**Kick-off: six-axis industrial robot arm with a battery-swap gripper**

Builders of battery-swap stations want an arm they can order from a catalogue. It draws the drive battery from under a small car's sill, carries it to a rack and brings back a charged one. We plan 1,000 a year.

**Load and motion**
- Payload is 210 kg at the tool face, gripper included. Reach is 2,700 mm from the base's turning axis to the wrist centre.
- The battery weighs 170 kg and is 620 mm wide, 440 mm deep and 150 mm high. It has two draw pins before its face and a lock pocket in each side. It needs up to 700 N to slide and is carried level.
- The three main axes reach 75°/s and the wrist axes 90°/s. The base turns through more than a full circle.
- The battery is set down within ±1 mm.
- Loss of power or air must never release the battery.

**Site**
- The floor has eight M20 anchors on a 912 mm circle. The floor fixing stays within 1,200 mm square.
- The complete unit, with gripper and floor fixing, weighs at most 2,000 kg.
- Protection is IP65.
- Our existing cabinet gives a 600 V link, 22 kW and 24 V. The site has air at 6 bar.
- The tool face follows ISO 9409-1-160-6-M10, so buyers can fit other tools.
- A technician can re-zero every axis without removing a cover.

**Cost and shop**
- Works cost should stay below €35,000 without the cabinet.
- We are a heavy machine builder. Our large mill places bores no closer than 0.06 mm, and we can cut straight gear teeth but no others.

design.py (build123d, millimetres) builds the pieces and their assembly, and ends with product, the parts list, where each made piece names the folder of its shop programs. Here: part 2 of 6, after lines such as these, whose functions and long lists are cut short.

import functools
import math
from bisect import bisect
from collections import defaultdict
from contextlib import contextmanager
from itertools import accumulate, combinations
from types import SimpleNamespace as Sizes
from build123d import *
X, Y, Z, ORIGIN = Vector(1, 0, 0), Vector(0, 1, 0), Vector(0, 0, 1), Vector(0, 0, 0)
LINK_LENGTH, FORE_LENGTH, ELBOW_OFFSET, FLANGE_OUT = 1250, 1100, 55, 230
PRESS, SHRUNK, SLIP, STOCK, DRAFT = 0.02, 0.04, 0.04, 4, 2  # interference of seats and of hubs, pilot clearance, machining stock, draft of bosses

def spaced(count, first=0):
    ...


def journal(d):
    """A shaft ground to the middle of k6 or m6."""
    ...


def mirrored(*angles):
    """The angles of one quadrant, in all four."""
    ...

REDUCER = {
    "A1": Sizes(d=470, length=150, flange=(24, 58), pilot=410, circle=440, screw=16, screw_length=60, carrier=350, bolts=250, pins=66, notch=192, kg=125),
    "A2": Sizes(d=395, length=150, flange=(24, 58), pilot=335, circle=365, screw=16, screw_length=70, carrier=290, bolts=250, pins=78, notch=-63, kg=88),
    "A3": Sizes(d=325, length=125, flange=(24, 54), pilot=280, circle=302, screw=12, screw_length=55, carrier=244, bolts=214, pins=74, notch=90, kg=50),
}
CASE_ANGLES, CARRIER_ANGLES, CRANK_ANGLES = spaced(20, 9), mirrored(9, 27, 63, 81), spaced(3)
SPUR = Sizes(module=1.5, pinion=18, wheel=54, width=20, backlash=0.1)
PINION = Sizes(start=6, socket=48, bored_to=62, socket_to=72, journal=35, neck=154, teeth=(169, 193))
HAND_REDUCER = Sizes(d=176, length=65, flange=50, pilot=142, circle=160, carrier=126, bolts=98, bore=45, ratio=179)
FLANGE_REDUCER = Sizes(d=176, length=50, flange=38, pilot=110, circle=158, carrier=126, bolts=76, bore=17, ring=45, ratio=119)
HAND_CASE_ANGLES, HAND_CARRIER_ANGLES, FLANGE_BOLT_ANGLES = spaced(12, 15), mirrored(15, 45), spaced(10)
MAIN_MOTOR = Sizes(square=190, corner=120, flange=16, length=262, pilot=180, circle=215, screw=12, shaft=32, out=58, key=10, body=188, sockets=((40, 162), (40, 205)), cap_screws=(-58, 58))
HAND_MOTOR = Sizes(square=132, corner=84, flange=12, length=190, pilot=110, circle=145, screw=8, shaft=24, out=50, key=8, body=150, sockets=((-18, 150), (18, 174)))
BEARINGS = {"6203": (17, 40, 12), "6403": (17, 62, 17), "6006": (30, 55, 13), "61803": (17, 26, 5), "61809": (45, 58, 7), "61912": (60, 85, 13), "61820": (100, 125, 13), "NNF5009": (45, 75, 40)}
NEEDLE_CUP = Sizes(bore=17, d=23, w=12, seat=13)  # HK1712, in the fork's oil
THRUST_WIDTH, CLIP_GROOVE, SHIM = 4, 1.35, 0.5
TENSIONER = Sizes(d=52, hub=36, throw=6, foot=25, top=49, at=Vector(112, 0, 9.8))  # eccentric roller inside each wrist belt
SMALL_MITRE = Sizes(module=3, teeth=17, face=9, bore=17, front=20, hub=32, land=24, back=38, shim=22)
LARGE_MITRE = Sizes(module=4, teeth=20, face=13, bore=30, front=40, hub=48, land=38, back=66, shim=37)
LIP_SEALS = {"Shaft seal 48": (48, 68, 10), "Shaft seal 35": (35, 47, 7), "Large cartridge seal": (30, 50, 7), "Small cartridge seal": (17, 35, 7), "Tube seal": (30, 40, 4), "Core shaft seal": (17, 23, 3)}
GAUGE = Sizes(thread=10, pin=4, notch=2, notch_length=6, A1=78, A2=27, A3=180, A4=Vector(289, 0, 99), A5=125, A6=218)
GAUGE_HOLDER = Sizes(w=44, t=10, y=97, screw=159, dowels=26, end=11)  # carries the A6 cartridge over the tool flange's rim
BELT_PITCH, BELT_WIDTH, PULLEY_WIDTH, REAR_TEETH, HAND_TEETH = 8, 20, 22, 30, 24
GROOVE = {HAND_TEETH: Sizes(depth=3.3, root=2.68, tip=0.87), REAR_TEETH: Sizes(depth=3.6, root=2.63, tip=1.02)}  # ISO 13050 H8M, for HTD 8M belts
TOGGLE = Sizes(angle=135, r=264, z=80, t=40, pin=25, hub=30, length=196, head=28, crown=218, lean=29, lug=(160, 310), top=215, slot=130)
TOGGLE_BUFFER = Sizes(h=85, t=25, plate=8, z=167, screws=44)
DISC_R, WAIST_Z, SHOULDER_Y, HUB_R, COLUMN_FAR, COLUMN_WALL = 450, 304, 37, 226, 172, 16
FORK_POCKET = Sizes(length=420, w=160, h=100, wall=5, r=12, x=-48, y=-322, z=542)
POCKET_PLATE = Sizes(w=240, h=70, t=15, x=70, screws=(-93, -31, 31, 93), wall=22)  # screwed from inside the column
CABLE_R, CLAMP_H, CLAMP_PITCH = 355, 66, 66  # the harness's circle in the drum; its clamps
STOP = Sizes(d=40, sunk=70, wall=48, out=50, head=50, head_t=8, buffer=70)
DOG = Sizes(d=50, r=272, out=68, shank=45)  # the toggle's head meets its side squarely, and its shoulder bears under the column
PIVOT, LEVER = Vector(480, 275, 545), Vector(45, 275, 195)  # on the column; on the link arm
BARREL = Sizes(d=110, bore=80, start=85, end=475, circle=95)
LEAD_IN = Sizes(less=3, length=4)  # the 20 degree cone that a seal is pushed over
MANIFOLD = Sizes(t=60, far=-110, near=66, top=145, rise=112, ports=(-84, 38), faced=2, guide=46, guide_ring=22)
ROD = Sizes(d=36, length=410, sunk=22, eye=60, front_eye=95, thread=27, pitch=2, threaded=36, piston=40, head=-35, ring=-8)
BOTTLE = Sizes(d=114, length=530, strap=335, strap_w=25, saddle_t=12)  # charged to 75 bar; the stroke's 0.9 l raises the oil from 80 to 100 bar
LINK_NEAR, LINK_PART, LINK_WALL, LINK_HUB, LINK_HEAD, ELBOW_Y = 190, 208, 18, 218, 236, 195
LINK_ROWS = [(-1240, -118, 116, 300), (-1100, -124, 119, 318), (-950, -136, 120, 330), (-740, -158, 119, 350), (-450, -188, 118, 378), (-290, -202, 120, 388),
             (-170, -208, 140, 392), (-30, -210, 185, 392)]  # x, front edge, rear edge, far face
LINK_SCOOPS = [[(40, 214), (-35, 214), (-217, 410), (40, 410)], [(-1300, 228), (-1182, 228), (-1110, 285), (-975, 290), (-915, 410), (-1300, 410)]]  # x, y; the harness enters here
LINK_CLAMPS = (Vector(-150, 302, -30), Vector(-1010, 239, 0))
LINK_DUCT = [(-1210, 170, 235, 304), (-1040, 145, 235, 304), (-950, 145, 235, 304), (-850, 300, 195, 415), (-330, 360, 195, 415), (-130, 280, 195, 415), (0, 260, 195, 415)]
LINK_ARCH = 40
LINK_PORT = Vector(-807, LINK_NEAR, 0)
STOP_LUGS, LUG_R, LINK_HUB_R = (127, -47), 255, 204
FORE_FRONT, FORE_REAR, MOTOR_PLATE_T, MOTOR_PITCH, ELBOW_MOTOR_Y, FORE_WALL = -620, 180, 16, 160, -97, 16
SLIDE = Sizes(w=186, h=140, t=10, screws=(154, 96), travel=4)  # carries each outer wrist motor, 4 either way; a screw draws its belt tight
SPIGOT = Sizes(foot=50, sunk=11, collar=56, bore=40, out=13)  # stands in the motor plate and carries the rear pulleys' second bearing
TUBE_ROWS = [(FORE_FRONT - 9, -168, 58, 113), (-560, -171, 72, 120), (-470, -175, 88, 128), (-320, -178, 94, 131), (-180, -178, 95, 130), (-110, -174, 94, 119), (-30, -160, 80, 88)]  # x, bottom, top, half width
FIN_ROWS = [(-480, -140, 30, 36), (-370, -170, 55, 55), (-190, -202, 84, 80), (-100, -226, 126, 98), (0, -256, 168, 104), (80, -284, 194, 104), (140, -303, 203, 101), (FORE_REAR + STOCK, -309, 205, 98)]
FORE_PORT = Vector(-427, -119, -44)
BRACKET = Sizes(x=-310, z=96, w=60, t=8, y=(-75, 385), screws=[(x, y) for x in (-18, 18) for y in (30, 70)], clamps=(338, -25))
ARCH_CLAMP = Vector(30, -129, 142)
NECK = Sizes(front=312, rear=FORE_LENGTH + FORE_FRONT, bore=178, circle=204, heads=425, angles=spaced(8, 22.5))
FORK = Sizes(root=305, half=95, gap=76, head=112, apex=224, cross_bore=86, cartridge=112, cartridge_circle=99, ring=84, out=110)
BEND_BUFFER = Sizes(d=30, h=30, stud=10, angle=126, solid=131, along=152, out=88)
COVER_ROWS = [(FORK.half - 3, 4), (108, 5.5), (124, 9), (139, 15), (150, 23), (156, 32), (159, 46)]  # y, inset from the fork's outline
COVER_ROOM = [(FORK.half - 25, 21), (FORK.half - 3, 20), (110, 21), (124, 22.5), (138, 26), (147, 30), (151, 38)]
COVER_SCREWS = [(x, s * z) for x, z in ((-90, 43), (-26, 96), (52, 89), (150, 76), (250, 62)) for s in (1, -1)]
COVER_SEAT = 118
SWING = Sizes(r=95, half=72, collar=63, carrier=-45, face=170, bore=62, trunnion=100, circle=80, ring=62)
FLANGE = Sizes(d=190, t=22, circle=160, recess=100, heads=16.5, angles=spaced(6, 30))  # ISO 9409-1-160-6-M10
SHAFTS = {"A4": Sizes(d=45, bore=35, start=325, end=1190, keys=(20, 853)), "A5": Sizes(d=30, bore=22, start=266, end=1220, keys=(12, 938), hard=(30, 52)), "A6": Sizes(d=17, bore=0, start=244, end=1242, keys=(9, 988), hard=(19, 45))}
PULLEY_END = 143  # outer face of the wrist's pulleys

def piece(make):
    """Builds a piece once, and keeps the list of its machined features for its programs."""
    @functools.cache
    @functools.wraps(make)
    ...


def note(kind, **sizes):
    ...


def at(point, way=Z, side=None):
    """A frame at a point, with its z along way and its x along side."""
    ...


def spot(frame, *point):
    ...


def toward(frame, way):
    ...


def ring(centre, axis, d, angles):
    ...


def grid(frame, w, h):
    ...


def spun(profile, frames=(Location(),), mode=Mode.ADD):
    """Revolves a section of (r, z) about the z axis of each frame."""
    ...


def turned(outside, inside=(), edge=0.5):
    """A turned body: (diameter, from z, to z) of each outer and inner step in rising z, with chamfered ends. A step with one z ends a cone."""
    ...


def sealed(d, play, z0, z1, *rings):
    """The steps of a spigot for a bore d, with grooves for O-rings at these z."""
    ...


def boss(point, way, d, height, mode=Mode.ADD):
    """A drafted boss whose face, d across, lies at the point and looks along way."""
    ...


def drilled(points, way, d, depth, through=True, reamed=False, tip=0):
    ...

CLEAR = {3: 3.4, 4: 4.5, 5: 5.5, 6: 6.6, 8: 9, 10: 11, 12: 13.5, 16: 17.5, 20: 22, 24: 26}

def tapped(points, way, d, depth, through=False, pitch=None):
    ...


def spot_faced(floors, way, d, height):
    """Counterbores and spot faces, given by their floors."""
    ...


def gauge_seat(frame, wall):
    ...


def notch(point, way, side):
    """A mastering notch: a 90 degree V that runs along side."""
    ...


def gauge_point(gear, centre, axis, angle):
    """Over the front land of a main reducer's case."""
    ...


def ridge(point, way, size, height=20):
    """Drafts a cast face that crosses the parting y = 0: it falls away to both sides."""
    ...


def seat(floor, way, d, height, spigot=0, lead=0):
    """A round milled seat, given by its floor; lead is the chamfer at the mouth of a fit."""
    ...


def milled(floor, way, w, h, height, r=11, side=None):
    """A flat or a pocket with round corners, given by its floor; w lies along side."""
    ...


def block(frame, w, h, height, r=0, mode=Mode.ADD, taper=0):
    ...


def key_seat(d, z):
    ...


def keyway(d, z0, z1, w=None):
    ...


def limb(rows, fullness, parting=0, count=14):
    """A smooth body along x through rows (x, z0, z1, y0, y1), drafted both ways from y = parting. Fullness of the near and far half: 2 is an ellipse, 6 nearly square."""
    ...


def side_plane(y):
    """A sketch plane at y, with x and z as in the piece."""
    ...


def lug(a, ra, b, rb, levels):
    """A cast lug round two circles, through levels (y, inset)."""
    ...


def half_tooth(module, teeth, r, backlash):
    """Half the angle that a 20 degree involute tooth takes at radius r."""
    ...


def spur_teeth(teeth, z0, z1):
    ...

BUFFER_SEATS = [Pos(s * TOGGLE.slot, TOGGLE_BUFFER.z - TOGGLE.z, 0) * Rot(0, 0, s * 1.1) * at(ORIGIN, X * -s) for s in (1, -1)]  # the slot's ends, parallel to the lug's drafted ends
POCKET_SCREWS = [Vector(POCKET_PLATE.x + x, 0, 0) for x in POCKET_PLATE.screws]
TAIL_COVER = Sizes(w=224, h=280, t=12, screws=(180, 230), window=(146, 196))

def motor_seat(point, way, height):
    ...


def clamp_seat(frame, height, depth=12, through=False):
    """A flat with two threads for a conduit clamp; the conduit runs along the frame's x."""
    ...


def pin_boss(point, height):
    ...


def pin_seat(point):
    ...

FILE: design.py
def stop_seat(face, d, depth):
    seat(face, -Y, d, STOCK)
    seat(face - Y * depth, -Y, STOP.d, depth, lead=1)


def plug_hole(frame, wall):
    tapped([frame.position], toward(frame, -Z), 16, wall, through=True, pitch=1.5)


@piece
def make_stop_pin():
    with BuildPart() as pin:
        turned([(STOP.d + 0.06, -STOP.sunk, STOP.out), (STOP.head, STOP.out, STOP.out + STOP.head_t)], edge=1.5)
    return pin.part


@piece
def make_stop_dog():
    with BuildPart() as dog:
        turned([(STOP.d + 0.06, -DOG.shank, 0), (DOG.d, 0, DOG.out)], edge=1.5)
    return dog.part


@piece
def make_stop_toggle():
    """Thrown over, its flank lies flat on a buffer: the drive's peak torque gives 42 kN on the head and 25 MPa there. In a crash the head lands on the lug's edge."""
    low, high = (spot(Rot(0, 0, TOGGLE.lean) * BUFFER_SEATS[0], x, 0, TOGGLE_BUFFER.plate + TOGGLE_BUFFER.t) for x in (-50, 62))
    with BuildPart() as toggle:
        with BuildSketch() as outline:
            Polygon((0, -2 * TOGGLE.hub), low, high, (-high.X, high.Y), (-low.X, low.Y), align=None)
            split(bisect_by=Plane.XZ, keep=Keep.BOTTOM)
            Circle(TOGGLE.hub)
            with Locations((0, TOGGLE.length)):
                Circle(TOGGLE.head)
            Circle(TOGGLE.crown, mode=Mode.INTERSECT)
            fillet(outline.vertices(), 8)
        extrude(amount=TOGGLE.t)
        drilled([Z * TOGGLE.t], -Z, TOGGLE.pin + 0.25, TOGGLE.t)
    return toggle.part


@piece
def make_fork_pocket():
    with BuildPart() as pocket:
        start = at((-FORK_POCKET.length / 2, 0, 0), X)
        block(start, FORK_POCKET.w, FORK_POCKET.h, FORK_POCKET.length, FORK_POCKET.r)
        block(start, FORK_POCKET.w - 2 * FORK_POCKET.wall, FORK_POCKET.h - 2 * FORK_POCKET.wall, FORK_POCKET.length, FORK_POCKET.r - FORK_POCKET.wall, Mode.SUBTRACT)
    return pocket.part


@piece
def make_pocket_plate():
    with BuildPart() as plate:
        block(Pos(POCKET_PLATE.x, 0, 0), POCKET_PLATE.w, POCKET_PLATE.h, POCKET_PLATE.t, 12)
        tapped(POCKET_SCREWS, Z, 12, POCKET_PLATE.t, through=True)
    return plate.part


@piece
def make_tail_cover():
    with BuildPart() as cover:
        block(Location(), TAIL_COVER.w, TAIL_COVER.h, TAIL_COVER.t, 25)
        drilled(grid(Location(), *TAIL_COVER.screws), Z, CLEAR[8], TAIL_COVER.t)
    return cover.part


# ================================================================ link arm
ELBOW = Vector(-LINK_LENGTH, 0, 0)
HUB_FACE = SHOULDER_Y + REDUCER["A2"].flange[1]
LINK_GATE = Vector(LINK_HUB_R + 9, LINK_PART, 0)
LINK_PAD = Vector(-340, 393, -40)  # it rests on this for machining
HEAD_JACKS = ring(ELBOW + Y * LINK_HEAD, Y, 272, (90, 150, 210, 270))
HUB_PLUGS = ring((0, LINK_HUB, 0), Y, 260, (20, 70))
ELBOW_SCREWS = ring(ELBOW + Y * (ELBOW_Y + 28), Y, REDUCER["A3"].bolts, CARRIER_ANGLES)  # 75 kN each: 160 MPa under the washers, 19000 N m before it slips
ELBOW_GAUGE = at(gauge_point(REDUCER["A3"], ELBOW + Y * LINK_HEAD, Y, GAUGE.A3), Y)


@functools.cache
def link_skin():
    with BuildPart() as skin:
        add(limb([(x, z0, z1, LINK_NEAR, y) for x, z0, z1, y in LINK_ROWS], (6, 3.5), LINK_PART))
        with BuildSketch(Plane.XY.offset(-300)):  # the side walls are cut down over both hubs
            for scoop in LINK_SCOOPS:
                with BuildLine():
                    FilletPolyline(*scoop[:-1], radius=60)
                    Polyline(*scoop[-2:], scoop[0])
                make_face()
        extrude(amount=600, mode=Mode.SUBTRACT)
        add(link_hubs())
        boss((0, SHOULDER_Y + REDUCER["A2"].length + 6, 0), Y, REDUCER["A2"].pilot - 18, 110, Mode.SUBTRACT)
        block(at(LINK_PAD - Y * 24, Y), 110, 150, 24 + STOCK, 20, taper=5)
    return skin.part


@functools.cache
def link_hubs():
    with BuildPart() as hubs:
        spun([(0, HUB_FACE - STOCK), (201, HUB_FACE - STOCK), (LINK_HUB_R, LINK_PART), (203, LINK_HUB - 4), (198, LINK_HUB), (0, LINK_HUB)], [at(ORIGIN, Y)])
        spun([(0, LINK_NEAR - 2), (149, LINK_NEAR - 2), (151, LINK_PART), (149, LINK_HEAD - 6), (143, LINK_HEAD), (0, LINK_HEAD)], [at(ELBOW, Y)])
        for angle in STOP_LUGS:
            way = X.rotate(Axis.Y, -angle)
            lug((way.X * 186, way.Z * 186), 32, (way.X * LUG_R, way.Z * LUG_R), 26, ((184, 1), (LINK_PART, 0), (LINK_HUB + 2, 1)))
        lug((0, 110), 90, (LEVER.X, LEVER.Z), 50, ((181, 1), (LINK_PART, 0), (LINK_HUB + 4, 1)))  # the counterbalance's lever
        boss((LEVER.X, 152, LEVER.Z), -Y, 48, 34)
        pin_boss(LEVER, 34)
        block(at(LINK_GATE - X * 10, -Y), 20, 56, 32, 4, taper=1.2)  # pad for the ingate
        for point in LINK_CLAMPS:
            block(at((point.X, LINK_PART - 4, point.Z), Y), 44, 100, point.Y - LINK_PART + 4 + STOCK, 15, taper=DRAFT)
    return hubs.part


@functools.cache
def link_rooms():
    with BuildPart() as room:
        rows = [(x, z0 + LINK_WALL, z1 - LINK_WALL, LINK_NEAR + LINK_WALL - 2, y - LINK_WALL) for x, z0, z1, y in LINK_ROWS]
        add(limb([(-1200, *rows[0][1:]), *rows[1:-1], (-45, *rows[-1][1:])], (6, 3.5), LINK_PART + 16))
        for x, w, floor, roof in LINK_DUCT:
            with BuildSketch(Plane.YZ.offset(x)) as duct:
                with Locations((floor, -7)):
                    Rectangle(roof - floor, w, align=(Align.MIN, Align.CENTER))
                for side, radius in ((0, 6), (-1, LINK_ARCH)):
                    fillet(duct.vertices().group_by(Axis.X)[side], radius)
        loft(ruled=True, mode=Mode.INTERSECT)
        add(link_hubs(), mode=Mode.SUBTRACT)
    return [room.part.solids().sort_by(SortBy.VOLUME)[-1]]


@piece
def make_link_arm():
    shoulder, elbow = REDUCER["A2"], REDUCER["A3"]
    with BuildPart() as link:
        add(link_skin())
        add(link_rooms(), mode=Mode.SUBTRACT)
        drilled(HEAD_JACKS, -Y, 9, LINK_HEAD - LINK_NEAR + 2)  # tooling holes
        drilled([X.rotate(Axis.Y, -a) * LUG_R + Y * (LINK_HUB + 4) for a in STOP_LUGS], -Y, 9, LINK_HUB + 4 - 180)
        milled(LINK_GATE + Vector(11, -33, 0), -Y, 24, 86, 33)
        milled(LINK_PAD, -Y, 130, 170, STOCK)
        seat((0, HUB_FACE, 0), Y, 410, STOCK)
        seat((0, HUB_FACE + 22, 0), Y, shoulder.pilot, 22, lead=1)
        seat((0, SHOULDER_Y + shoulder.length + 4, 0), Y, shoulder.pilot - 8, shoulder.length - shoulder.flange[1] - 18)  # 4 clear of the reducer's body
        tapped(ring((0, HUB_FACE, 0), Y, shoulder.circle, CASE_ANGLES), Y, shoulder.screw, 40)
        seat(ELBOW + Y * ELBOW_Y, Y, elbow.carrier, ELBOW_Y - LINK_NEAR + 2, lead=1)
        spot_faced(ELBOW_SCREWS, -Y, 32, 25)
        drilled(ELBOW_SCREWS, -Y, CLEAR[16], ELBOW_SCREWS[0].Y - ELBOW_Y)
        gauge_seat(ELBOW_GAUGE, LINK_HEAD - LINK_NEAR + 2)
        seat(LINK_PORT + Y * 2, Y, 50, 3)
        seat(LINK_PORT + Y * (LINK_WALL + 1), Y, 40, LINK_WALL - 1, lead=0.5)
        pin_seat(LEVER)
        for point in LINK_CLAMPS:
            clamp_seat(at(point, Y), STOCK)
        oil_ports(HUB_PLUGS, -Y, 25)
    return link.part


def oil_ports(points, way, wall):
    spot_faced([p + way * 2 for p in points], way, 26, 3)
    tapped([p + way * 2 for p in points], way, 16, wall - 2, through=True, pitch=1.5)


# ================================================================ forearm
ROLL = Vector(0, 0, -ELBOW_OFFSET)
CASE_FACE = ELBOW_Y - REDUCER["A3"].flange[1]
ELBOW_SEAL_Y = 43  # the seal's shoulder: its lip runs 4 short of the end of the pinion's ground journal
PLATE_SCREWS, MOTOR_PLATE_END = grid(Location(), SLIDE.screws[0], 114), 254
SLIDES = [Rot(0, 0, a) * Pos(0, MOTOR_PITCH, MOTOR_PLATE_T - SLIDE.t) for a in spaced(2)]
SLIDE_SCREWS = [Vector(p.X, p.Y, 0) for frame in SLIDES for p in grid(frame, *SLIDE.screws)]
DRAW_SCREW = Vector(0, MOTOR_PLATE_END - MOTOR_PITCH, SLIDE.t / 2)
REAR_FACE = at(ROLL + X * FORE_REAR, X)
FORE_JACKS = [Vector(x, 0, z) for x, z in ((165, -295), (165, 191), (-583, -151), (-583, 45))]
ELBOW_BUFFER = Vector(-236, 184, 85)
ELBOW_PLUGS = [Rot(0, -angle, 0) * at((167, 104, 0), X) for angle in (90, 126)]
BRACKET_SEAT = Pos(BRACKET.x, 0, BRACKET.z) * Rot(-1.2, 0, 0)  # on the pad's draft
GUIDE_RING = Sizes(y=230, bore=64, rim=20, height=62, turn=45, screws=[Vector(0, y, 0) for y in (-45, 45)])  # the tool conduit slides in it
BRIDGE = (48, 74)  # the wall that carries the rear pulleys' bearing
BRIDGE_SCREWS = [ROLL + Vector(BRIDGE[1], 0, z) for z in (-49.5, 49.5)]
BRIDGE_JACKS, NOSE_JACKS = grid(at(ROLL + X * (BRIDGE[1] + STOCK), X, Y), 64, 96), grid(at(ROLL + X * (FORE_FRONT - 5 - STOCK), X, Y), 56, 151)


@functools.cache
def forearm_skin():
    with BuildPart() as skin:
        add(limb([(x, z0, z1, -w, w) for x, z0, z1, w in TUBE_ROWS], (2.1, 2.1)))
        add(limb([(x, z0, z1, -w, w) for x, z0, z1, w in FIN_ROWS], (5, 5)))
        spun([(0, -12), (150, -12), (169, 0), (166, CASE_FACE + STOCK), (0, CASE_FACE + STOCK)], [at(ORIGIN, Y)])
        lug((ELBOW_BUFFER.X, ELBOW_BUFFER.Z), 34, (ELBOW_BUFFER.X, 40), 31, ((0, -3.5), (ELBOW_BUFFER.Y + STOCK, 0)))
        block(at((ARCH_CLAMP.X, 0, ARCH_CLAMP.Z), -Y), 38, 90, STOCK - ARCH_CLAMP.Y, 12, taper=1.1)
        for way, longer in ((Y, 24), (-Y, 0)):  # the far half of the bracket's pad runs into the lug
            block(at((BRACKET.x + longer / 2, 0, BRACKET.z - 26), way), BRACKET.w + 12 + longer, 52, 78 + 7 * way.Y, 10, taper=1.2)
        boss((0, ELBOW_Y - REDUCER["A3"].length - 6, 0), -Y, REDUCER["A3"].pilot - 17, 90, Mode.SUBTRACT)
    return skin.part


@functools.cache
def forearm_rooms():
    with BuildPart() as room:
        add(limb([(FORE_FRONT - 70, -125, 15, -70, 70), (FORE_FRONT + 25, -128, 18, -73, 73), *((x, z0 + FORE_WALL, z1 - FORE_WALL - 4, FORE_WALL + 6 - w, w - FORE_WALL) for x, z0, z1, w in TUBE_ROWS[1:4]),
                  (-200, -160, 72, -106, 108), (-90, -140, 50, -62, 62)], (2.1, 2.1), count=18))
        add(limb([(-260, -150, 40, -40, 40), (-100, -208, 106, -66, 70), (0, -238, 148, -68, 80), (80, -264, 170, -68, 80), (150, -270, 160, -62, 62), (FORE_REAR + 70, -267, 157, -60, 60)], (5, 5), count=10))
        spun([(0, 38), (32, 38), (34, 48), (150, 48), (166, 64), (166, 130), (0, 130)], [at(ORIGIN, Y)], Mode.SUBTRACT)
        block(at((sum(BRIDGE) / 2 + 2, -120, -ELBOW_OFFSET), Y), BRIDGE[1] - BRIDGE[0] + STOCK, 120, 240, 8, Mode.SUBTRACT)
    return [room.part]


@piece
def make_forearm():
    gear = REDUCER["A3"]
    with BuildPart() as arm:
        add(forearm_skin())
        add(forearm_rooms(), mode=Mode.SUBTRACT)
        seat((0, CASE_FACE, 0), -Y, 344, STOCK)
        seat((0, CASE_FACE - 22, 0), -Y, gear.pilot, 22, lead=1)
        tapped(ring((0, CASE_FACE, 0), Y, gear.circle, CASE_ANGLES), -Y, gear.screw, 28)
        seat((0, ELBOW_Y - gear.length - 4, 0), -Y, gear.pilot - 8, gear.length - gear.flange[1] - 18)  # 4 clear of the reducer's body
        seat(Y * ELBOW_SEAL_Y, -Y, LIP_SEALS["Shaft seal 35"][1], 64 - ELBOW_SEAL_Y, lead=1)
        seat(Y * (ELBOW_SEAL_Y - 6), -Y, 40, 6)
        stop_seat(ELBOW_BUFFER, 164, STOP.sunk)
        for frame in ELBOW_PLUGS:
            plug_hole(frame, 33)
        motor_seat(Y * ELBOW_MOTOR_Y, Y, 25)
        seat((0, -60, 0), Y, 56, 32)
        clamp_seat(at(ARCH_CLAMP, -Y), STOCK)
        for way in (Y, -Y):  # tooling holes
            drilled([p - way * 80 for p in FORE_JACKS], way, 7, 80)
        drilled(BRIDGE_JACKS, -X, 7, BRIDGE[1] + STOCK - BRIDGE[0])
        drilled(NOSE_JACKS, X, 7, 62)
        seat(FORE_PORT, Y, 102, 13)
        seat(FORE_PORT + Y * 22, Y, 80, 22, lead=1)
        tapped([spot(BRACKET_SEAT, x, y, 0) for x, y in BRACKET.screws], toward(BRACKET_SEAT, -Z), 8, 15)
        drilled([spot(BRACKET_SEAT, 0, BRACKET.clamps[1] + s * CLAMP_PITCH / 2, 0) for s in (-1, 1)], toward(BRACKET_SEAT, -Z), 8, 6, through=False)  # room for screw tips
        seat(ROLL + X * (FORE_FRONT - 5), X, 190, STOCK)
        seat(ROLL + X * FORE_FRONT, X, 240, 9, spigot=NECK.bore - SLIP)
        tapped(ring(ROLL + X * FORE_FRONT, X, NECK.circle, NECK.angles), X, 10, 23)
        milled(REAR_FACE.position, -X, 220, 540, STOCK)
        tapped([spot(REAR_FACE, *p) for p in PLATE_SCREWS + SLIDE_SCREWS], -X, 10, 25)
        drilled([spot(REAR_FACE, *p) for p in PLATE_DOWELS], -X, 10, 12, through=False, reamed=True)
        _, d, w = BEARINGS["61912"]
        milled(ROLL + X * BRIDGE[1], -X, 94, 144, STOCK)
        seat(ROLL + X * (BRIDGE[1] - w), -X, d - PRESS, w, lead=0.5)  # N7
        seat(ROLL + X * (BRIDGE[0] - 1), -X, d - 7, BRIDGE[1] - BRIDGE[0] - w + 1)
        tapped(BRIDGE_SCREWS, -X, 6, 16)
    return arm.part


PLATE_DOWELS = [Vector(77, 20, 0), Vector(-77, -20, 0)]


def hand_motor_seat(t, deep):
    seat(Z * (t - deep), -Z, HAND_MOTOR.pilot, deep, lead=0.5)
    tapped(ring(Z * t, Z, HAND_MOTOR.circle, spaced(4, 45)), -Z, HAND_MOTOR.screw, t, through=True)


@piece
def make_motor_plate():
    top = Z * MOTOR_PLATE_T
    with BuildPart() as plate:
        block(Location(), 194, 2 * MOTOR_PLATE_END, MOTOR_PLATE_T, 62)
        hand_motor_seat(MOTOR_PLATE_T, MOTOR_PLATE_T - SPIGOT.sunk)
        seat(ORIGIN, -Z, SPIGOT.foot, SPIGOT.sunk, lead=0.5)
        for frame in SLIDES:
            milled(frame.position, -Z, 220, SLIDE.h + 2 * SLIDE.travel + 2, SLIDE.t)
            block(Pos(0, frame.position.Y, 0), 96, 104, MOTOR_PLATE_T, 47, Mode.SUBTRACT)
            drilled([spot(frame, *DRAW_SCREW)], toward(frame, -Y), CLEAR[5], DRAW_SCREW.Y - SLIDE.h / 2 - SLIDE.travel)
        drilled([p + top for p in PLATE_SCREWS + SLIDE_SCREWS], -Z, CLEAR[10], MOTOR_PLATE_T)
        drilled([p + top for p in PLATE_DOWELS], -Z, 10, MOTOR_PLATE_T, reamed=True)
    return plate.part


@piece
def make_motor_slide():
    with BuildPart() as slide:
        with BuildSketch():
            RectangleRounded(SLIDE.w, SLIDE.h, 20)
            with GridLocations(*SLIDE.screws, 2, 2):
                SlotCenterToCenter(2 * SLIDE.travel, CLEAR[10], rotation=90, mode=Mode.SUBTRACT)
        extrude(amount=SLIDE.t)
        hand_motor_seat(SLIDE.t, SLIDE.t)
        tapped([(0, SLIDE.h / 2, DRAW_SCREW.Z)], -Y, 5, 16, through=True)
    return slide.part


@piece
def make_hose_bracket():
    with BuildPart() as bracket:
        block(Pos(0, sum(BRACKET.y) / 2, 0), BRACKET.w, BRACKET.y[1] - BRACKET.y[0], BRACKET.t, 10)
        drilled([(x, y, 0) for x, y in BRACKET.screws], Z, CLEAR[8], BRACKET.t)
        tapped([(0, y + s * CLAMP_PITCH / 2, BRACKET.t) for y in BRACKET.clamps for s in (-1, 1)], -Z, 6, BRACKET.t, through=True)
        tapped([p + Vector(0, GUIDE_RING.y, BRACKET.t) for p in GUIDE_RING.screws], -Z, 6, BRACKET.t, through=True)
    return bracket.part


# ================================================================ wrist
NECK_SHOULDER = FORK.root + HAND_REDUCER.flange
NECK_JACKS = spaced(4, 45)
FORK_PLUGS = [at((FORK.apex, 0, s * 91.4), Z * s) for s in (1, -1)]  # filler and drain of each oil bath
SWING_PLUGS = [at(X * s * SWING.r, X * s) for s in (1, -1)]
BEND_SEATS = [Rot(a, 0, 0) * Rot(0, BEND_BUFFER.angle, 0) * at((-BEND_BUFFER.along, 0, BEND_BUFFER.out + BEND_BUFFER.h), -Z) for a in spaced(2)]
ROLL_GAUGE, BEND_GAUGE = at(GAUGE.A4, (Z - X).normalized()), at((-GAUGE.A5, FORK.half, 0), Y)
HOLDER_SEAT = at((0, GAUGE_HOLDER.y, -GAUGE_HOLDER.screw), Y)
HOLDER_DOWELS, HOLDER_GAUGE = [X * s * GAUGE_HOLDER.dowels / 2 for s in (-1, 1)], Vector(0, GAUGE.A6 - GAUGE_HOLDER.screw, GAUGE_HOLDER.t)


@functools.cache
def neck_skin():
    """Along z, which is the wrist's x."""
    with BuildPart() as skin:
        with BuildSketch(Plane.XZ):
            with BuildLine():
                Polyline((113, NECK.rear + 3), (0, NECK.rear + 3), (0, NECK.front - 3), (95, NECK.front - 3), (96, 342), (98, 344))
                Spline((98, 344), (101, 375), (109, 425), (113, NECK.rear + 3))
            make_face()
        revolve(axis=Axis.Z)
    return skin.part


@functools.cache
def neck_rooms():
    small, large = HAND_REDUCER.pilot / 2 - 3, NECK.bore / 2 - 3
    with BuildPart() as room:
        spun([(0, NECK.front - 30), (small - 2, NECK.front - 30), (small, NECK.front - 3), (small, NECK_SHOULDER + 3), (large, NECK_SHOULDER + 3), (large, NECK.rear + 3), (large - 2, NECK.rear + 30), (0, NECK.rear + 30)])
    return [room.part]


NECK_WIDE, NECK_NARROW = NECK.bore / 2, HAND_REDUCER.pilot / 2
NECK_BORE = [(NECK_WIDE + 1, NECK.rear), (NECK_WIDE, NECK.rear - 1), (NECK_WIDE, NECK_SHOULDER), (NECK_NARROW + 1, NECK_SHOULDER), (NECK_NARROW, NECK_SHOULDER - 1), (NECK_NARROW, NECK.front + 1), (NECK_NARROW + 1, NECK.front)]


@piece
def make_wrist_neck():
    with BuildPart() as neck:
        add(neck_skin())
        note("turned", outer=[], inner=NECK_BORE)
        spun([(0, NECK.rear + 4), (120, NECK.rear + 4), (120, NECK.rear), *NECK_BORE, (120, NECK.front), (120, NECK.front - 4), (0, NECK.front - 4)], mode=Mode.SUBTRACT)
        tapped(ring((0, 0, NECK_SHOULDER), Z, HAND_REDUCER.circle, HAND_CASE_ANGLES), -Z, 8, 18)
        drilled(ring((0, 0, NECK.front), Z, HAND_REDUCER.circle, NECK_JACKS), Z, 6.8, 24)  # four threads go through, for holding
        heads = ring((0, 0, NECK.heads), Z, NECK.circle, NECK.angles)
        spot_faced(heads, Z, 18, NECK.heads - NECK.front)
        drilled(heads, Z, CLEAR[10], NECK.rear - NECK.heads)
        notch((0, NECK.front - GAUGE.A4.X - GAUGE.A4.Z, NECK.front), Z, Y)
    return neck.part


def cheek_outline(y, inset):
    """The fork seen along the bend axis: a round head that narrows to a smaller round end over the cross shafts."""
    arc = lambda x, r, angles: [(x + (r - inset) * math.cos(math.radians(a)), (r - inset) * math.sin(math.radians(a))) for a in angles]
    upper = [*arc(0, FORK.head, (180, 158, 136, 114, 92, 70)), (78, 95 - inset), (125, 89 - inset), (180, 86 - inset), *arc(FORK.apex, 79, (85, 57, 28, 0))]
    points = upper + [(x, -z) for x, z in upper[-2:0:-1]]
    return Wire([Edge.make_spline([Vector(x, y, z) for x, z in points], periodic=True, parameters=list(range(len(points) + 1)))])

@functools.cache
def fork_skin():
    with BuildPart() as skin:
        for s in (-1, 1):
            add(Solid.make_loft([cheek_outline(s * y, inset) for y, inset in ((0, 0), (50, 1.5), (FORK.half + 3, 4.3))]))
        spun([(0, 170), (80, 170), (91, 215), (93, FORK.root + 8), (0, FORK.root + 8)], [at(ORIGIN, X)])
        lug((-90, 0), 26, (-GAUGE.A5, 0), 14, ((FORK.gap - 2, 0), (FORK.half + 3, 1)))  # an ear for the A5 cartridge, outside the far cover
        boss(ROLL_GAUGE.position, toward(ROLL_GAUGE, Z), 20, 26)
        ridge(ROLL_GAUGE.position, toward(ROLL_GAUGE, Z), 18, 1)
        ridge(X * (FORK.root + 6), X, 200)
    return skin.part


@functools.cache
def fork_rooms():
    """The gap between the cheeks, and the chamber of the mitre gears."""
    with BuildPart() as gap:
        with BuildSketch(Plane.XY.offset(-150)):
            with Locations((0, 0)):
                RectangleRounded(346, 2 * FORK.gap, 18)
        extrude(amount=300)
        spun([(0, -FORK.half - 25), (HAND_REDUCER.pilot / 2 - 5, -FORK.half - 25), (HAND_REDUCER.pilot / 2 - 3, -60), (55, 60), (53, FORK.half + 25), (0, FORK.half + 25)], [at(ORIGIN, Y)])
        r = 40
        a, b = (spot(Rot(0, BEND_BUFFER.solid, 0), -x, 0, BEND_BUFFER.out + 1 - r) for x in (BEND_BUFFER.along - 20, FLANGE_OUT - FLANGE.t))
        for s, frame in zip((1, -1), BEND_SEATS):
            lug((a.X, s * a.Z), r, (b.X, s * b.Z), r, ((-70, 18), (-52, 1.5), (0, 0), (52, 1.5), (70, 18)))
            boss(frame.position, toward(frame, -Z), BEND_BUFFER.d + 10, BEND_BUFFER.h)
    with BuildPart() as chamber:
        r = FORK.cross_bore / 2
        spun([(0, -FORK.half - 25), (r - 5, -FORK.half - 25), (r - 3, -66), (r + 1, -62), (r + 1, 62), (r - 3, 66), (r - 5, FORK.half + 25), (0, FORK.half + 25)], [at((FORK.apex, 0, 0), Y)])
        spun([(0, -14), (47, -14), (47, 50), (22, 58), (22, 115), (0, 115)], [at((FORK.apex, 0, 0), X)])
    return [gap.part, chamber.part]


@piece
def make_wrist_fork():
    with BuildPart() as fork:
        add(fork_skin())
        add(fork_rooms(), mode=Mode.SUBTRACT)
        for way in (Y, -Y):
            face = -way * FORK.half
            for x, w in ((-20, 256), (204, 232)):  # faced in two halves, with the clamps moved between them
                milled(face + X * x, way, w, 250, 3)
            seat(X * FORK.apex - way * 61, way, FORK.cross_bore, FORK.half - 61, lead=1)
            tapped(ring(face + X * FORK.apex, Y, FORK.cartridge_circle, spaced(4, 45)), way, 6, 12)
            tapped([face + Vector(x, 0, z) for x, z in COVER_SCREWS if x < FORK.apex], way, 6, FORK.half - FORK.gap, through=True)
            tapped([face + Vector(x, 0, z) for x, z in COVER_SCREWS if x > FORK.apex], way, 6, 14)
            tapped([face + TENSIONER.at], way, 8, FORK.half - FORK.gap, through=True)
        seat((0, 1 - FORK.gap, 0), Y, HAND_REDUCER.pilot, FORK.half - FORK.gap + 1, lead=0.5)
        tapped(ring((0, -FORK.half, 0), Y, HAND_REDUCER.circle, HAND_CASE_ANGLES), Y, 8, FORK.half - FORK.gap, through=True)
        seat((0, FORK.half - 13, 0), -Y, 125 - PRESS, 13, lead=0.5)  # bearing 61820, N7
        seat((0, FORK.gap - 1, 0), -Y, 118, 7)
        seat((FORK.root + 2, 0, 0), -X, 204, 4)
        seat((FORK.root, 0, 0), -X, HAND_REDUCER.carrier, 2, lead=0.5)
        seat((FORK.root - 2, 0, 0), -X, 72, 2, lead=0.3)
        seat((FORK.apex + LARGE_MITRE.back, 0, 0), -X, 55 - PRESS / 2, BEARINGS["6006"][2], lead=0.5)  # bearing 6006, M7
        seat((FORK.apex + LARGE_MITRE.back - 11, 0, 0), -X, LARGE_MITRE.hub + 2, 11)
        for frame in FORK_PLUGS:
            tapped([frame.position], toward(frame, -Z), 16, 13, pitch=1.5)
            drilled([frame.position], toward(frame, -Z), 12, 46)
        for frame in BEND_SEATS:
            tapped([frame.position], toward(frame, -Z), 8, BEND_BUFFER.stud + 2)
        gauge_seat(ROLL_GAUGE, 30)
        gauge_seat(BEND_GAUGE, FORK.half - FORK.gap)
        tapped(ring((FORK.root, 0, 0), X, HAND_REDUCER.bolts, HAND_CARRIER_ANGLES), -X, 12, 21)
    return fork.part


@functools.cache
def cover_skin():
    return Solid.make_loft([cheek_outline(*row) for row in COVER_ROWS])


@functools.cache
def cover_rooms():
    return [Solid.make_loft([cheek_outline(*row) for row in COVER_ROOM], ruled=True)]


@piece
def make_wrist_cover():
    heads = [Vector(x, COVER_SEAT, z) for x, z in COVER_SCREWS]
    with BuildPart() as cover:
        add(cover_skin())
        add(cover_rooms(), mode=Mode.SUBTRACT)
        milled((96, FORK.half, 0), Y, 440, 250, 3)
        spot_faced(heads, -Y, 11, 32)
        drilled(heads, -Y, CLEAR[6], COVER_SEAT - FORK.half + 3)
    return cover.part


@functools.cache
def swing_skin():
    with BuildPart() as skin:
        with BuildSketch(Plane.XZ):
            with BuildLine():
                RadiusArc((0, SWING.r), (SWING.r, 0), SWING.r)
                Spline((SWING.r, 0), (90, -70), (88, -SWING.face - 6), tangents=((0, -1), (0, -1)))
                Polyline((88, -SWING.face - 6), (0, -SWING.face - 6), (0, SWING.r))
            make_face()
        revolve(axis=Axis.Z)
        ridge(Z * (-SWING.face - STOCK), -Z, 200)
        for way in (Y, -Y):  # flats that pass between the fork's cheeks
            block(at(way * SWING.half - Z * 20, way), 240, 250, 30, mode=Mode.SUBTRACT, taper=-3)
        spun([(0, -SWING.collar), (80, -SWING.collar), (83, 0), (62, SWING.half + 3), (0, SWING.half + 3)], [at(ORIGIN, Y)])
        block(HOLDER_SEAT * Pos(0, 0.5, -17), GAUGE_HOLDER.w + 2, 2 * GAUGE_HOLDER.end + 3, 20, 5, taper=3)  # pad for the gauge holder
        boss((0, SWING.carrier - 3, 0), Y, HAND_REDUCER.pilot + 6, 30, Mode.SUBTRACT)
    return skin.part


@functools.cache
def swing_rooms():
    with BuildPart() as room:
        spun([(0, -32), (27, -32), (29, -30), (29, 30), (27, SWING.half + 28), (0, SWING.half + 28)], [at(ORIGIN, Y)])
        with BuildSketch(side_plane(24)) as chamber:
            Circle(74)
            split(bisect_by=Plane.XZ.offset(22), keep=Keep.BOTTOM)
            fillet(chamber.vertices().group_by(Axis.Y)[0], 10)
        extrude(amount=36)
        spun([(0, -10), (26, -10), (26, -60), (36, -62), (38, -86), (58, -102), (58, -140), (51, -150), (52, -SWING.face - 36), (0, -SWING.face - 36)])
        ridge(Z * (-SWING.face - 34), -Z, 120)
    return [room.part]


@piece
def make_swing_housing():
    with BuildPart() as swing:
        add(swing_skin())
        add(swing_rooms(), mode=Mode.SUBTRACT)
        seat((0, SWING.carrier, 0), Y, HAND_REDUCER.carrier, 3, lead=0.5)
        tapped(ring((0, SWING.carrier, 0), Y, HAND_REDUCER.bolts, HAND_CARRIER_ANGLES), Y, 12, 21)
        seat((0, SWING.half + 0.5, 0), -Y, 134, 2.5)
        seat((0, 30, 0), -Y, SWING.bore, SWING.half - 29.5, lead=1)
        tapped(ring((0, SWING.half + 0.5, 0), Y, SWING.circle, spaced(6)), -Y, 8, 15)
        seat((0, 0, -SWING.face), Z, 210, STOCK)
        seat((0, 0, 14 - SWING.face), Z, FLANGE_REDUCER.pilot, 14, lead=1)
        seat((0, 0, -SMALL_MITRE.back - 20), Z, SWING.bore + 9, 5)
        seat((0, 0, -SMALL_MITRE.back), Z, SWING.bore - PRESS / 2, 20, lead=1)  # bearing 6403, M7
        seat((0, 0, -9), Z, 57, SMALL_MITRE.back - 9)
        tapped(ring((0, 0, -SWING.face), Z, FLANGE_REDUCER.circle, HAND_CASE_ANGLES), Z, 8, 16)
        for frame in SWING_PLUGS:
            plug_hole(frame, 22)
        milled((0, SWING.half - 2, -GAUGE.A5), -Y, 140, 24, 3)  # the land that the A5 gauge pin runs on
        notch((0, SWING.half - 2, -GAUGE.A5), -Y, Z)
        milled(HOLDER_SEAT.position, -Y, GAUGE_HOLDER.w + 26, 2 * GAUGE_HOLDER.end + 12, 3)
        tapped([HOLDER_SEAT.position], -Y, 8, 13)
        drilled([spot(HOLDER_SEAT, *p) for p in HOLDER_DOWELS], -Y, 5, 11, through=False, reamed=True)
    return swing.part


@piece
def make_gauge_holder():
    half, end = GAUGE_HOLDER.w / 2, GAUGE_HOLDER.end
    side = [(half, -end), (half, end), (end, HOLDER_GAUGE.Y + end)]
    with BuildPart() as holder:
        with BuildSketch() as outline:
            Polygon(*side, *((-x, y) for x, y in reversed(side)), align=None)
            fillet(outline.vertices(), 5)
        extrude(amount=GAUGE_HOLDER.t)
        drilled([Z * GAUGE_HOLDER.t], -Z, CLEAR[8], GAUGE_HOLDER.t)
        drilled([p + Z * GAUGE_HOLDER.t for p in HOLDER_DOWELS], -Z, 5, GAUGE_HOLDER.t, reamed=True)
        tapped([HOLDER_GAUGE], -Z, GAUGE.thread, GAUGE_HOLDER.t, through=True, pitch=1)
    return holder.part


@piece
def make_tool_flange():
    """Its face lies at z = 0 and looks down."""
    with BuildPart() as flange:
        turned([(FLANGE.d, 0, FLANGE.t + 2)], [(FLANGE.recess, 0, 6), (95, 6, FLANGE.heads), (42, FLANGE.heads, FLANGE.t), (FLANGE_REDUCER.carrier, FLANGE.t, FLANGE.t + 2)])
        heads = ring((0, 0, FLANGE.heads), Z, FLANGE_REDUCER.bolts, FLANGE_BOLT_ANGLES)
        drilled(heads, Z, CLEAR[10], FLANGE.t - FLANGE.heads)
        tapped(ring(ORIGIN, Z, FLANGE.circle, FLANGE.angles), Z, 10, FLANGE.t + 2, through=True)
        drilled([(FLANGE.circle / 2, 0, 0)], Z, 10, 12, through=False, reamed=True)
        notch((0, FLANGE.d / 2, FLANGE_OUT - GAUGE.A6), -Y, Z)
    return flange.part


# ================================================================ drive train
@piece
def make_input_pinion():
    """Shrunk warm onto the motor's shaft; z counts from the motor's flange."""
    tips = SPUR.module * (SPUR.pinion + 2)
    with BuildPart() as pinion:
        turned([(PINION.socket, PINION.start, PINION.socket_to - LEAD_IN.length), (PINION.socket - LEAD_IN.less, PINION.socket_to),
                (PINION.journal, PINION.socket_to, PINION.neck - LEAD_IN.length), (PINION.journal - LEAD_IN.less, PINION.neck), (21, PINION.neck, PINION.teeth[0]),
                (tips, *PINION.teeth)], [(MAIN_MOTOR.shaft - PRESS, PINION.start, PINION.bored_to), (0, PINION.bored_to, PINION.teeth[1])], edge=0.3)
        block(Pos(0, 0, PINION.teeth[0]), 40, 40, 30, mode=Mode.SUBTRACT)
        spur_teeth(SPUR.pinion, *PINION.teeth)
        keyway(MAIN_MOTOR.shaft, PINION.start, PINION.bored_to - 8, MAIN_MOTOR.key)
    return pinion.part


def mitre_flank(gear, r):
    """A point of a tooth gap's flank on the back cone, at radius r of the virtual spur gear; the gap is centred on +x."""
    virtual, pitch = gear.teeth * math.sqrt(2), gear.module * gear.teeth / 2
    a = math.pi / virtual - half_tooth(gear.module, virtual, r, 0.05 * gear.module)
    rise = (r - pitch * math.sqrt(2)) / math.sqrt(2)
    return Vector(pitch + rise, 0, pitch - rise).rotate(Axis.Z, math.degrees(a) * math.sqrt(2))


def mitre_gap(gear):
    """The gap's flank from root to beyond the tip, and the middle of its root, in the plane square to the pitch line at the heel."""
    cone = gear.module * gear.teeth / math.sqrt(2)
    flank = [mitre_flank(gear, cone + k * gear.module) for k in (-0.85, 0.1, 1.05)]
    root = Vector(cone - 1.15 * gear.module, 0, cone + 1.15 * gear.module)
    return [p * (cone * math.sqrt(2) / (p.X + p.Z)) for p in (*flank, root)]


@piece
def make_mitre_gear(large):
    gear = LARGE_MITRE if large else SMALL_MITRE
    pitch, step, back = gear.module * gear.teeth / 2, gear.module / math.sqrt(2), gear.back - SHIM
    toe = 1 - gear.face / (pitch * math.sqrt(2))
    tip, heel = (pitch + 0.85 * step, pitch - 0.85 * step), (pitch - 2.2 * step, pitch + 2.2 * step)
    dish = (2 * pitch * toe - gear.front, gear.front)
    outer = [(tip[0] * toe, tip[1] * toe), tip, heel, (gear.hub / 2, heel[1]), (gear.hub / 2, back - 1), (gear.land / 2, back)]  # only the land meets the shim
    r = (gear.bore - PRESS) / 2
    inner = [outer[0], dish, (r, gear.front), (r, back - 0.5), (r + 0.5, back)]
    *flank, root = mitre_gap(gear)
    other = [Vector(p.X, -p.Y, p.Z) for p in flank]
    gaps = [Wire([Edge.make_three_point_arc(*(p * k for p in arc)) for arc in (flank, other, (flank[0], root, other[0]))] + [Edge.make_line(flank[2] * k, other[2] * k)]) for k in (toe - 0.04, 1.04)]
    with BuildPart() as wheel:
        spun(outer + inner[:0:-1])
        add([Solid.make_loft(gaps, ruled=True).rotate(Axis.Z, a) for a in spaced(gear.teeth, 180 / gear.teeth)], mode=Mode.SUBTRACT)
        keyway(gear.bore, gear.front, gear.back)
    return wheel.part


def pulley_d(teeth):
    return round(teeth * BELT_PITCH / math.pi - 1.37, 2)


def grooves(teeth, z, way):
    """The pulley's toothed rim, from its end at z toward the open side: round roots that run out in the tips' radii."""
    form, outside = GROOVE[teeth], pulley_d(teeth) / 2
    r, plane = outside - form.depth + form.root, Plane(at((0, 0, z), way))
    note("grooves", teeth=teeth, r=r, outside=outside, z=z, way=-way, length=PULLEY_WIDTH, **vars(form))
    with BuildSketch(mode=Mode.PRIVATE) as toothed:
        Circle(outside)
        with PolarLocations(r, teeth):
            Circle(form.root, mode=Mode.SUBTRACT)
        fillet(toothed.vertices(), form.tip)
    with BuildSketch(plane) as gaps:
        Circle(outside + 1)
        add(toothed.sketch, mode=Mode.SUBTRACT)
    extrude(gaps.sketch, PULLEY_WIDTH, dir=way, mode=Mode.SUBTRACT)


MOTOR_FACE = FORE_REAR + MOTOR_PLATE_T
BELT_FROM = {"A4": 125, "A5": 153}  # front edges of the rear pulleys' teeth, along the forearm
# Two sealed 61809 join the shaft pulleys into one beam, which the forearm's 61912 and a third 61809 on the spigot carry; they see 6300 rpm at most, of 11000
BELL_BEARINGS, SPIGOT_BEARING = (93, 126), FORE_REAR - SPIGOT.out
PULLEY_SCREW = Vector(-22, 0, MOTOR_FACE - 12)
# Oldham coupling of A6: motor and drive shaft each run in their own bearings, and a greased disc slides between their hubs to take up offset, tilt and length
COUPLING = Sizes(d=SPIGOT.bore - 2, start=122.5, nose=32, step=141, middle=150.5, end=MOTOR_FACE - 5, gap=0.5)
OLDHAM = Sizes(w=10, play=0.07, tongue=7, slot=7.5, lead=0.5, root=0.5, room=2)  # room: between the disc and both shafts, on the diameter and endwise
CLIP_AT = SHAFTS["A5"].end + SHIM + 0.1 - SHAFTS["A6"].start  # the end play is set as the gear is pressed on


@piece
def make_shaft_pulley(axis):
    """A bell that runs in ball bearings and stays in the forearm: the wrist's keyed tube slides into it. z is the forearm's x."""
    teeth, end, d = BELT_FROM[axis], SHAFTS[axis].end - FORE_LENGTH, journal(SHAFTS[axis].d) + PRESS
    rear, (bore, outside, w) = teeth + PULLEY_WIDTH, BEARINGS["61809"]
    if axis == "A4":
        start = BRIDGE[1] - 16
        hub = [(journal(BEARINGS["61912"][0]), start, BRIDGE[1]), (67, BRIDGE[1], teeth - 2)]
        room = [(54, end, BELL_BEARINGS[0]), (outside - PRESS / 2, BELL_BEARINGS[0], rear)]
    else:
        start, shoulder = BELL_BEARINGS[0] - 1, BELL_BEARINGS[1] + w
        hub = [(bore + PRESS / 2, start, shoulder), (49, shoulder, shoulder + 2), (52, shoulder + 2, teeth - 2)]
        room = [(COUPLING.nose + 2, end, COUPLING.step - 2), (COUPLING.d + 2, COUPLING.step - 2, SPIGOT_BEARING - 3), (54, SPIGOT_BEARING - 3, SPIGOT_BEARING), (outside - PRESS / 2, SPIGOT_BEARING, rear)]
    with BuildPart() as pulley:
        turned([*hub, (84, teeth - 2, teeth), (pulley_d(REAR_TEETH), teeth, rear)], [(d + 6, start), (d, start + 3, end), *room])
        grooves(REAR_TEETH, teeth, Z)
        keyway(SHAFTS[axis].d, start, end if axis == "A4" else COUPLING.step - 2)
    return pulley.part


@piece
def make_bearing_spacer():
    bore, _, w = BEARINGS["61809"]
    ends = BELL_BEARINGS[0] + w, BELL_BEARINGS[1]
    with BuildPart() as spacer:
        turned([(49, *ends)], [(bore + 0.1, *ends)], edge=0.3)
    return spacer.part


@piece
def make_bearing_spigot():
    """Its greased journal slides into the floating bearing, whose inner ring stands still under the belts' pull."""
    bore, _, w = BEARINGS["61809"]
    shoulder, end = SPIGOT_BEARING + w + 1, FORE_REAR + SPIGOT.sunk
    with BuildPart() as spigot:
        turned([(bore - SLIP, SPIGOT_BEARING - 1, shoulder), (49, shoulder, shoulder + 2), (SPIGOT.collar, shoulder + 2, FORE_REAR), (SPIGOT.foot + 0.06, FORE_REAR, end)], [(SPIGOT.bore, SPIGOT_BEARING - 1, end)])
    return spigot.part


@piece
def make_motor_pulley(axis):
    start, end = BELT_FROM[axis], MOTOR_FACE - 5
    flange = start + PULLEY_WIDTH
    with BuildPart() as pulley:
        turned([(pulley_d(REAR_TEETH), start, flange), (84, flange, flange + 2), (44, flange + 2, end)], [(HAND_MOTOR.shaft, start, end)])
        grooves(REAR_TEETH, flange, -Z)
        keyway(HAND_MOTOR.shaft, start, end)
        tapped([PULLEY_SCREW], X, 6, 11, through=True)
    return pulley.part


@piece
def make_wrist_pulley(bore):
    teeth, gear = PULLEY_END - PULLEY_WIDTH, LARGE_MITRE if bore == LARGE_MITRE.bore else SMALL_MITRE
    with BuildPart() as pulley:
        turned([(gear.land, FORK.out), (gear.hub, FORK.out + 1, teeth - 2), (68, teeth - 2, teeth), (pulley_d(HAND_TEETH), teeth, PULLEY_END)], [(bore, FORK.out, PULLEY_END)])
        grooves(HAND_TEETH, teeth, Z)
        keyway(bore, FORK.out, PULLEY_END)
    return pulley.part


@piece
def make_pulley_disc():
    with BuildPart() as disc:
        spun([(CLEAR[6] / 2, 0), (34, 0), (34, 2), (CLEAR[6] / 2, 2)])
    return disc.part


def cross_slot(z, way, d):
    """An Oldham hub's slot in its face at z, square to the keyway, with a lead-in at each flank."""
    half, lead = OLDHAM.w / 2, OLDHAM.lead
    note("cross", point=Z * z + way * OLDHAM.slot, way=way, side=Y, d=d, w=OLDHAM.w, height=OLDHAM.slot, lead=lead)
    with BuildSketch(Plane(origin=Z * z, x_dir=way, z_dir=Y)) as section:
        Polygon((0, -half - lead), (lead, -half), (OLDHAM.slot, -half), (OLDHAM.slot, half), (lead, half), (0, half + lead), align=None)
    extrude(section.sketch, d, both=True, mode=Mode.SUBTRACT)


def cross_tongue(z, way, side, d):
    """Leaves a tongue along side, which stands on the face at z and points against way."""
    w = OLDHAM.w - OLDHAM.play
    note("tongue", point=Z * z, way=way, side=side, d=d, w=w, height=OLDHAM.tongue, root=OLDHAM.root)
    with BuildSketch(Plane(origin=Z * z, x_dir=way, z_dir=side)) as cheeks:
        with Locations(*((-OLDHAM.tongue, s * (w + d) / 2) for s in (-1, 1))):
            RectangleRounded(2 * OLDHAM.tongue, d, OLDHAM.root)
    extrude(cheeks.sketch, d, both=True, mode=Mode.SUBTRACT)


@piece
def make_shaft_coupling():
    """The motor's hub, shrunk on up to the shaft's shoulder. Its bore is relieved under the slot, which so keeps its width."""
    floor = COUPLING.middle + OLDHAM.slot
    with BuildPart() as coupling:
        turned([(COUPLING.d, COUPLING.middle, COUPLING.end)], [(HAND_MOTOR.shaft + OLDHAM.room, COUPLING.middle, floor), (HAND_MOTOR.shaft - PRESS, floor, COUPLING.end)])
        cross_slot(COUPLING.middle, Z, COUPLING.d)
        keyway(HAND_MOTOR.shaft, COUPLING.middle, COUPLING.end)
    return coupling.part


@piece
def make_coupling_hub():
    """Shut in between the shaft's clip and the disc; the drive shaft's key slides into it, so that the wrist draws off."""
    with BuildPart() as hub:
        turned([(COUPLING.nose, COUPLING.start, COUPLING.step)], [(SHAFTS["A6"].d + SLIP, COUPLING.start, COUPLING.step)], edge=1)
        cross_slot(COUPLING.step, -Z, COUPLING.nose)
        keyway(SHAFTS["A6"].d, COUPLING.start, COUPLING.step)
    return hub.part


@piece
def make_coupling_disc():
    """Floats round both shafts' ends; its two tongues, square to each other, slide in the hubs' slots in EP grease."""
    front, rear, lip = COUPLING.step + COUPLING.gap, COUPLING.middle - COUPLING.gap, MOTOR_FACE - HAND_MOTOR.out - OLDHAM.room
    start, end = front - OLDHAM.tongue, rear + OLDHAM.tongue
    with BuildPart() as disc:
        turned([(COUPLING.nose, start, front), (COUPLING.d, front, end)], [(SHAFTS["A6"].d + OLDHAM.room, start, lip), (HAND_MOTOR.shaft + OLDHAM.room, lip, end)])
        cross_tongue(front, Z, Y, COUPLING.nose)
        cross_tongue(rear, -Z, X, COUPLING.d)
    return disc.part


@piece
def make_drive_shaft(axis):
    shaft = SHAFTS[axis]
    length, (_, d, w) = shaft.end - shaft.start, BEARINGS["61803"]
    bores = {"A4": [(shaft.bore, 0, length)],
             "A5": [(NEEDLE_CUP.d, 0, NEEDLE_CUP.seat + 4), (shaft.bore, NEEDLE_CUP.seat + 4, length - w), (d - PRESS / 2, length - w, length)]}
    with BuildPart() as bar:
        turned([(journal(shaft.d), 0, length)], bores.get(axis, ()))
        if axis == "A6":  # DIN 6799 size 12
            note("groove", d=12, z0=CLIP_AT, z1=CLIP_AT + CLIP_GROOVE)
            tube(20, 12, CLIP_AT, CLIP_AT + CLIP_GROOVE, Mode.SUBTRACT)
        for z in shaft.keys:
            key_seat(shaft.d, z)
    return bar.part


PULLEY_KEY = PULLEY_END - 16


def gear_key(gear):
    return (gear.front + gear.back) / 2


@piece
def make_cross_shaft(large):
    gear = LARGE_MITRE if large else SMALL_MITRE
    with BuildPart() as shaft:
        turned([(journal(gear.bore), gear.front, PULLEY_END)])
        key_seat(gear.bore, gear_key(gear))
        key_seat(gear.bore, PULLEY_KEY)
        tapped([(0, 0, PULLEY_END)], -Z, 6, 13)
    return shaft.part


@piece
def make_bend_input_shaft():
    with BuildPart() as shaft:
        turned([(HAND_REDUCER.bore + PRESS, 65, FORK.out), (LARGE_MITRE.bore + PRESS, FORK.out, PULLEY_END)])
        key_seat(HAND_REDUCER.bore, 85)
        key_seat(LARGE_MITRE.bore, PULLEY_KEY)
        tapped([(0, 0, PULLEY_END)], -Z, 6, 13)
    return shaft.part


@piece
def make_flange_input_shaft():
    with BuildPart() as shaft:
        d, bearing, reducer = journal(SMALL_MITRE.bore), SMALL_MITRE.back + BEARINGS["6403"][2], FLANGE_OUT - FLANGE.t - FLANGE_REDUCER.length
        turned([(d, SMALL_MITRE.front, bearing), (24, bearing, reducer), (d, reducer, 196)])
        key_seat(SMALL_MITRE.bore, gear_key(SMALL_MITRE))
        key_seat(SMALL_MITRE.bore, 182)
    return shaft.part


def bearing_seats(name, start):
    _, d, w = BEARINGS[name]
    return [(d - PRESS / 2, start, start + w), (d - 5, start + w, FORK.out - w), (d - PRESS / 2, FORK.out - w, FORK.out)]  # M7, with the seal's bore between


@piece
def make_bearing_cartridge(large):
    start, fit = (LARGE_MITRE if large else SMALL_MITRE).back, LARGE_MITRE.back
    with BuildPart() as cartridge:
        turned([*([] if large else [(50, start, fit)]), *sealed(FORK.cross_bore, PRESS, fit, FORK.half, FORK.ring), (FORK.cartridge, FORK.half, FORK.out)], bearing_seats("6006" if large else "6203", start))
        drilled(ring((0, 0, FORK.out), Z, FORK.cartridge_circle, spaced(4, 45)), -Z, CLEAR[6], FORK.out - FORK.half)
    return cartridge.part


@piece
def make_bearing_retainer():
    """Shut in the fork's root by the A4 reducer, with 0.2 to spare; takes the thrust of the A5 and A6 mitre gears, and holds the seal of their oil."""
    with BuildPart() as retainer:
        turned([(69.6, 0, 1.8), (63.9, 1.8, 7)], [(48, 0, 1), (LIP_SEALS["Tube seal"][1], 1, 7)], edge=0.2)
    return retainer.part


@piece
def make_trunnion():
    face = SWING.half + 0.5
    with BuildPart() as trunnion:
        turned([*sealed(SWING.bore, PRESS, SMALL_MITRE.back, face, SWING.ring), (107, face, FORK.half - 13), (SWING.trunnion + PRESS, FORK.half - 13, FORK.out)], bearing_seats("6203", SMALL_MITRE.back))
        heads = ring((0, 0, FORK.out - 9), Z, SWING.circle, spaced(6))
        spot_faced(heads, -Z, 14.5, 9)
        drilled(heads, -Z, CLEAR[8], FORK.out - 9 - face)
    return trunnion.part


# ================================================================ counterbalance; z runs from the rear pivot toward the lever
BARREL_SCREWS = spaced(8, 22.5)
MANIFOLD_JACKS = [Vector(x, 62, 0) for x in (-40, 40)]
GAUGE_PORT = Vector(0, MANIFOLD.rise, MANIFOLD.t)
VENT_PORT = Vector(-34, 0, ROD.eye)  # the room behind the piston breathes through a filter here
OIL_WAYS = {"Filling valve": (Vector(0, MANIFOLD.top - MANIFOLD.faced, 30), -Y, 112), "Bursting plug": (Vector(MANIFOLD.near - MANIFOLD.faced, MANIFOLD.rise, 30), -X, 144)}  # mouth, way, depth
STRAPPED = [(ORIGIN, BARREL.d / 2), *((Vector(x, MANIFOLD.rise, 0), BOTTLE.d / 2) for x in MANIFOLD.ports[::-1])]  # centre and radius, anticlockwise
EYE = Sizes(r=52, foot=60, nipple=Vector(10, 52, 0), set_screw=Vector(ROD.front_eye - 16, -ROD.thread / 2 - 10, 0))


@piece
def make_balancer_barrel():
    with BuildPart() as barrel:
        turned([(BARREL.d, BARREL.start, BARREL.end)], [(BARREL.bore, BARREL.start, BARREL.end - LEAD_IN.length), (BARREL.bore + LEAD_IN.less, BARREL.end)], edge=0.3)
        for z, way in ((BARREL.start, Z), (BARREL.end, -Z)):
            tapped(ring((0, 0, z), Z, BARREL.circle, BARREL_SCREWS), way, 8, 18)
    return barrel.part


@piece
def make_barrel_end():
    with BuildPart() as end:
        turned([(BARREL.d, ROD.eye, BARREL.start), (BARREL.bore - 0.1, BARREL.start, BARREL.start + 5)], edge=1)
        drilled(ring((0, 0, ROD.eye), Z, BARREL.circle, mirrored(22.5)), Z, CLEAR[8], BARREL.start - ROD.eye)
        drilled([VENT_PORT], Z, 5, BARREL.start + 5 - ROD.eye)
        tapped([VENT_PORT], Z, 10, 10, pitch=1)  # port DIN 3852-1
    return end.part


def eye_body(length):
    """Its bore lies along z, its foot toward +x."""
    _, d, w = BEARINGS["NNF5009"]
    side = dict.fromkeys([(0, EYE.r), (20, EYE.r), (ROD.eye, EYE.foot / 2), (length, EYE.foot / 2)])
    with BuildSketch(Plane.XY.offset(-w / 2)) as outline:
        Circle(EYE.r)
        Polygon(*((x, -y) for x, y in side), *reversed(side), align=None)
    extrude(outline.sketch, w)
    seat((0, 0, -w / 2), -Z, d - 2 * PRESS, w, lead=1)  # bearing NNF5009, P7
    tapped([EYE.nipple], -Y, 6, 8)
    drilled([EYE.nipple], -Y, 3, 18)  # to the bearing's grease groove


@piece
def make_balancer_eye():
    with BuildPart() as eye:
        eye_body(ROD.eye)
    return eye.part
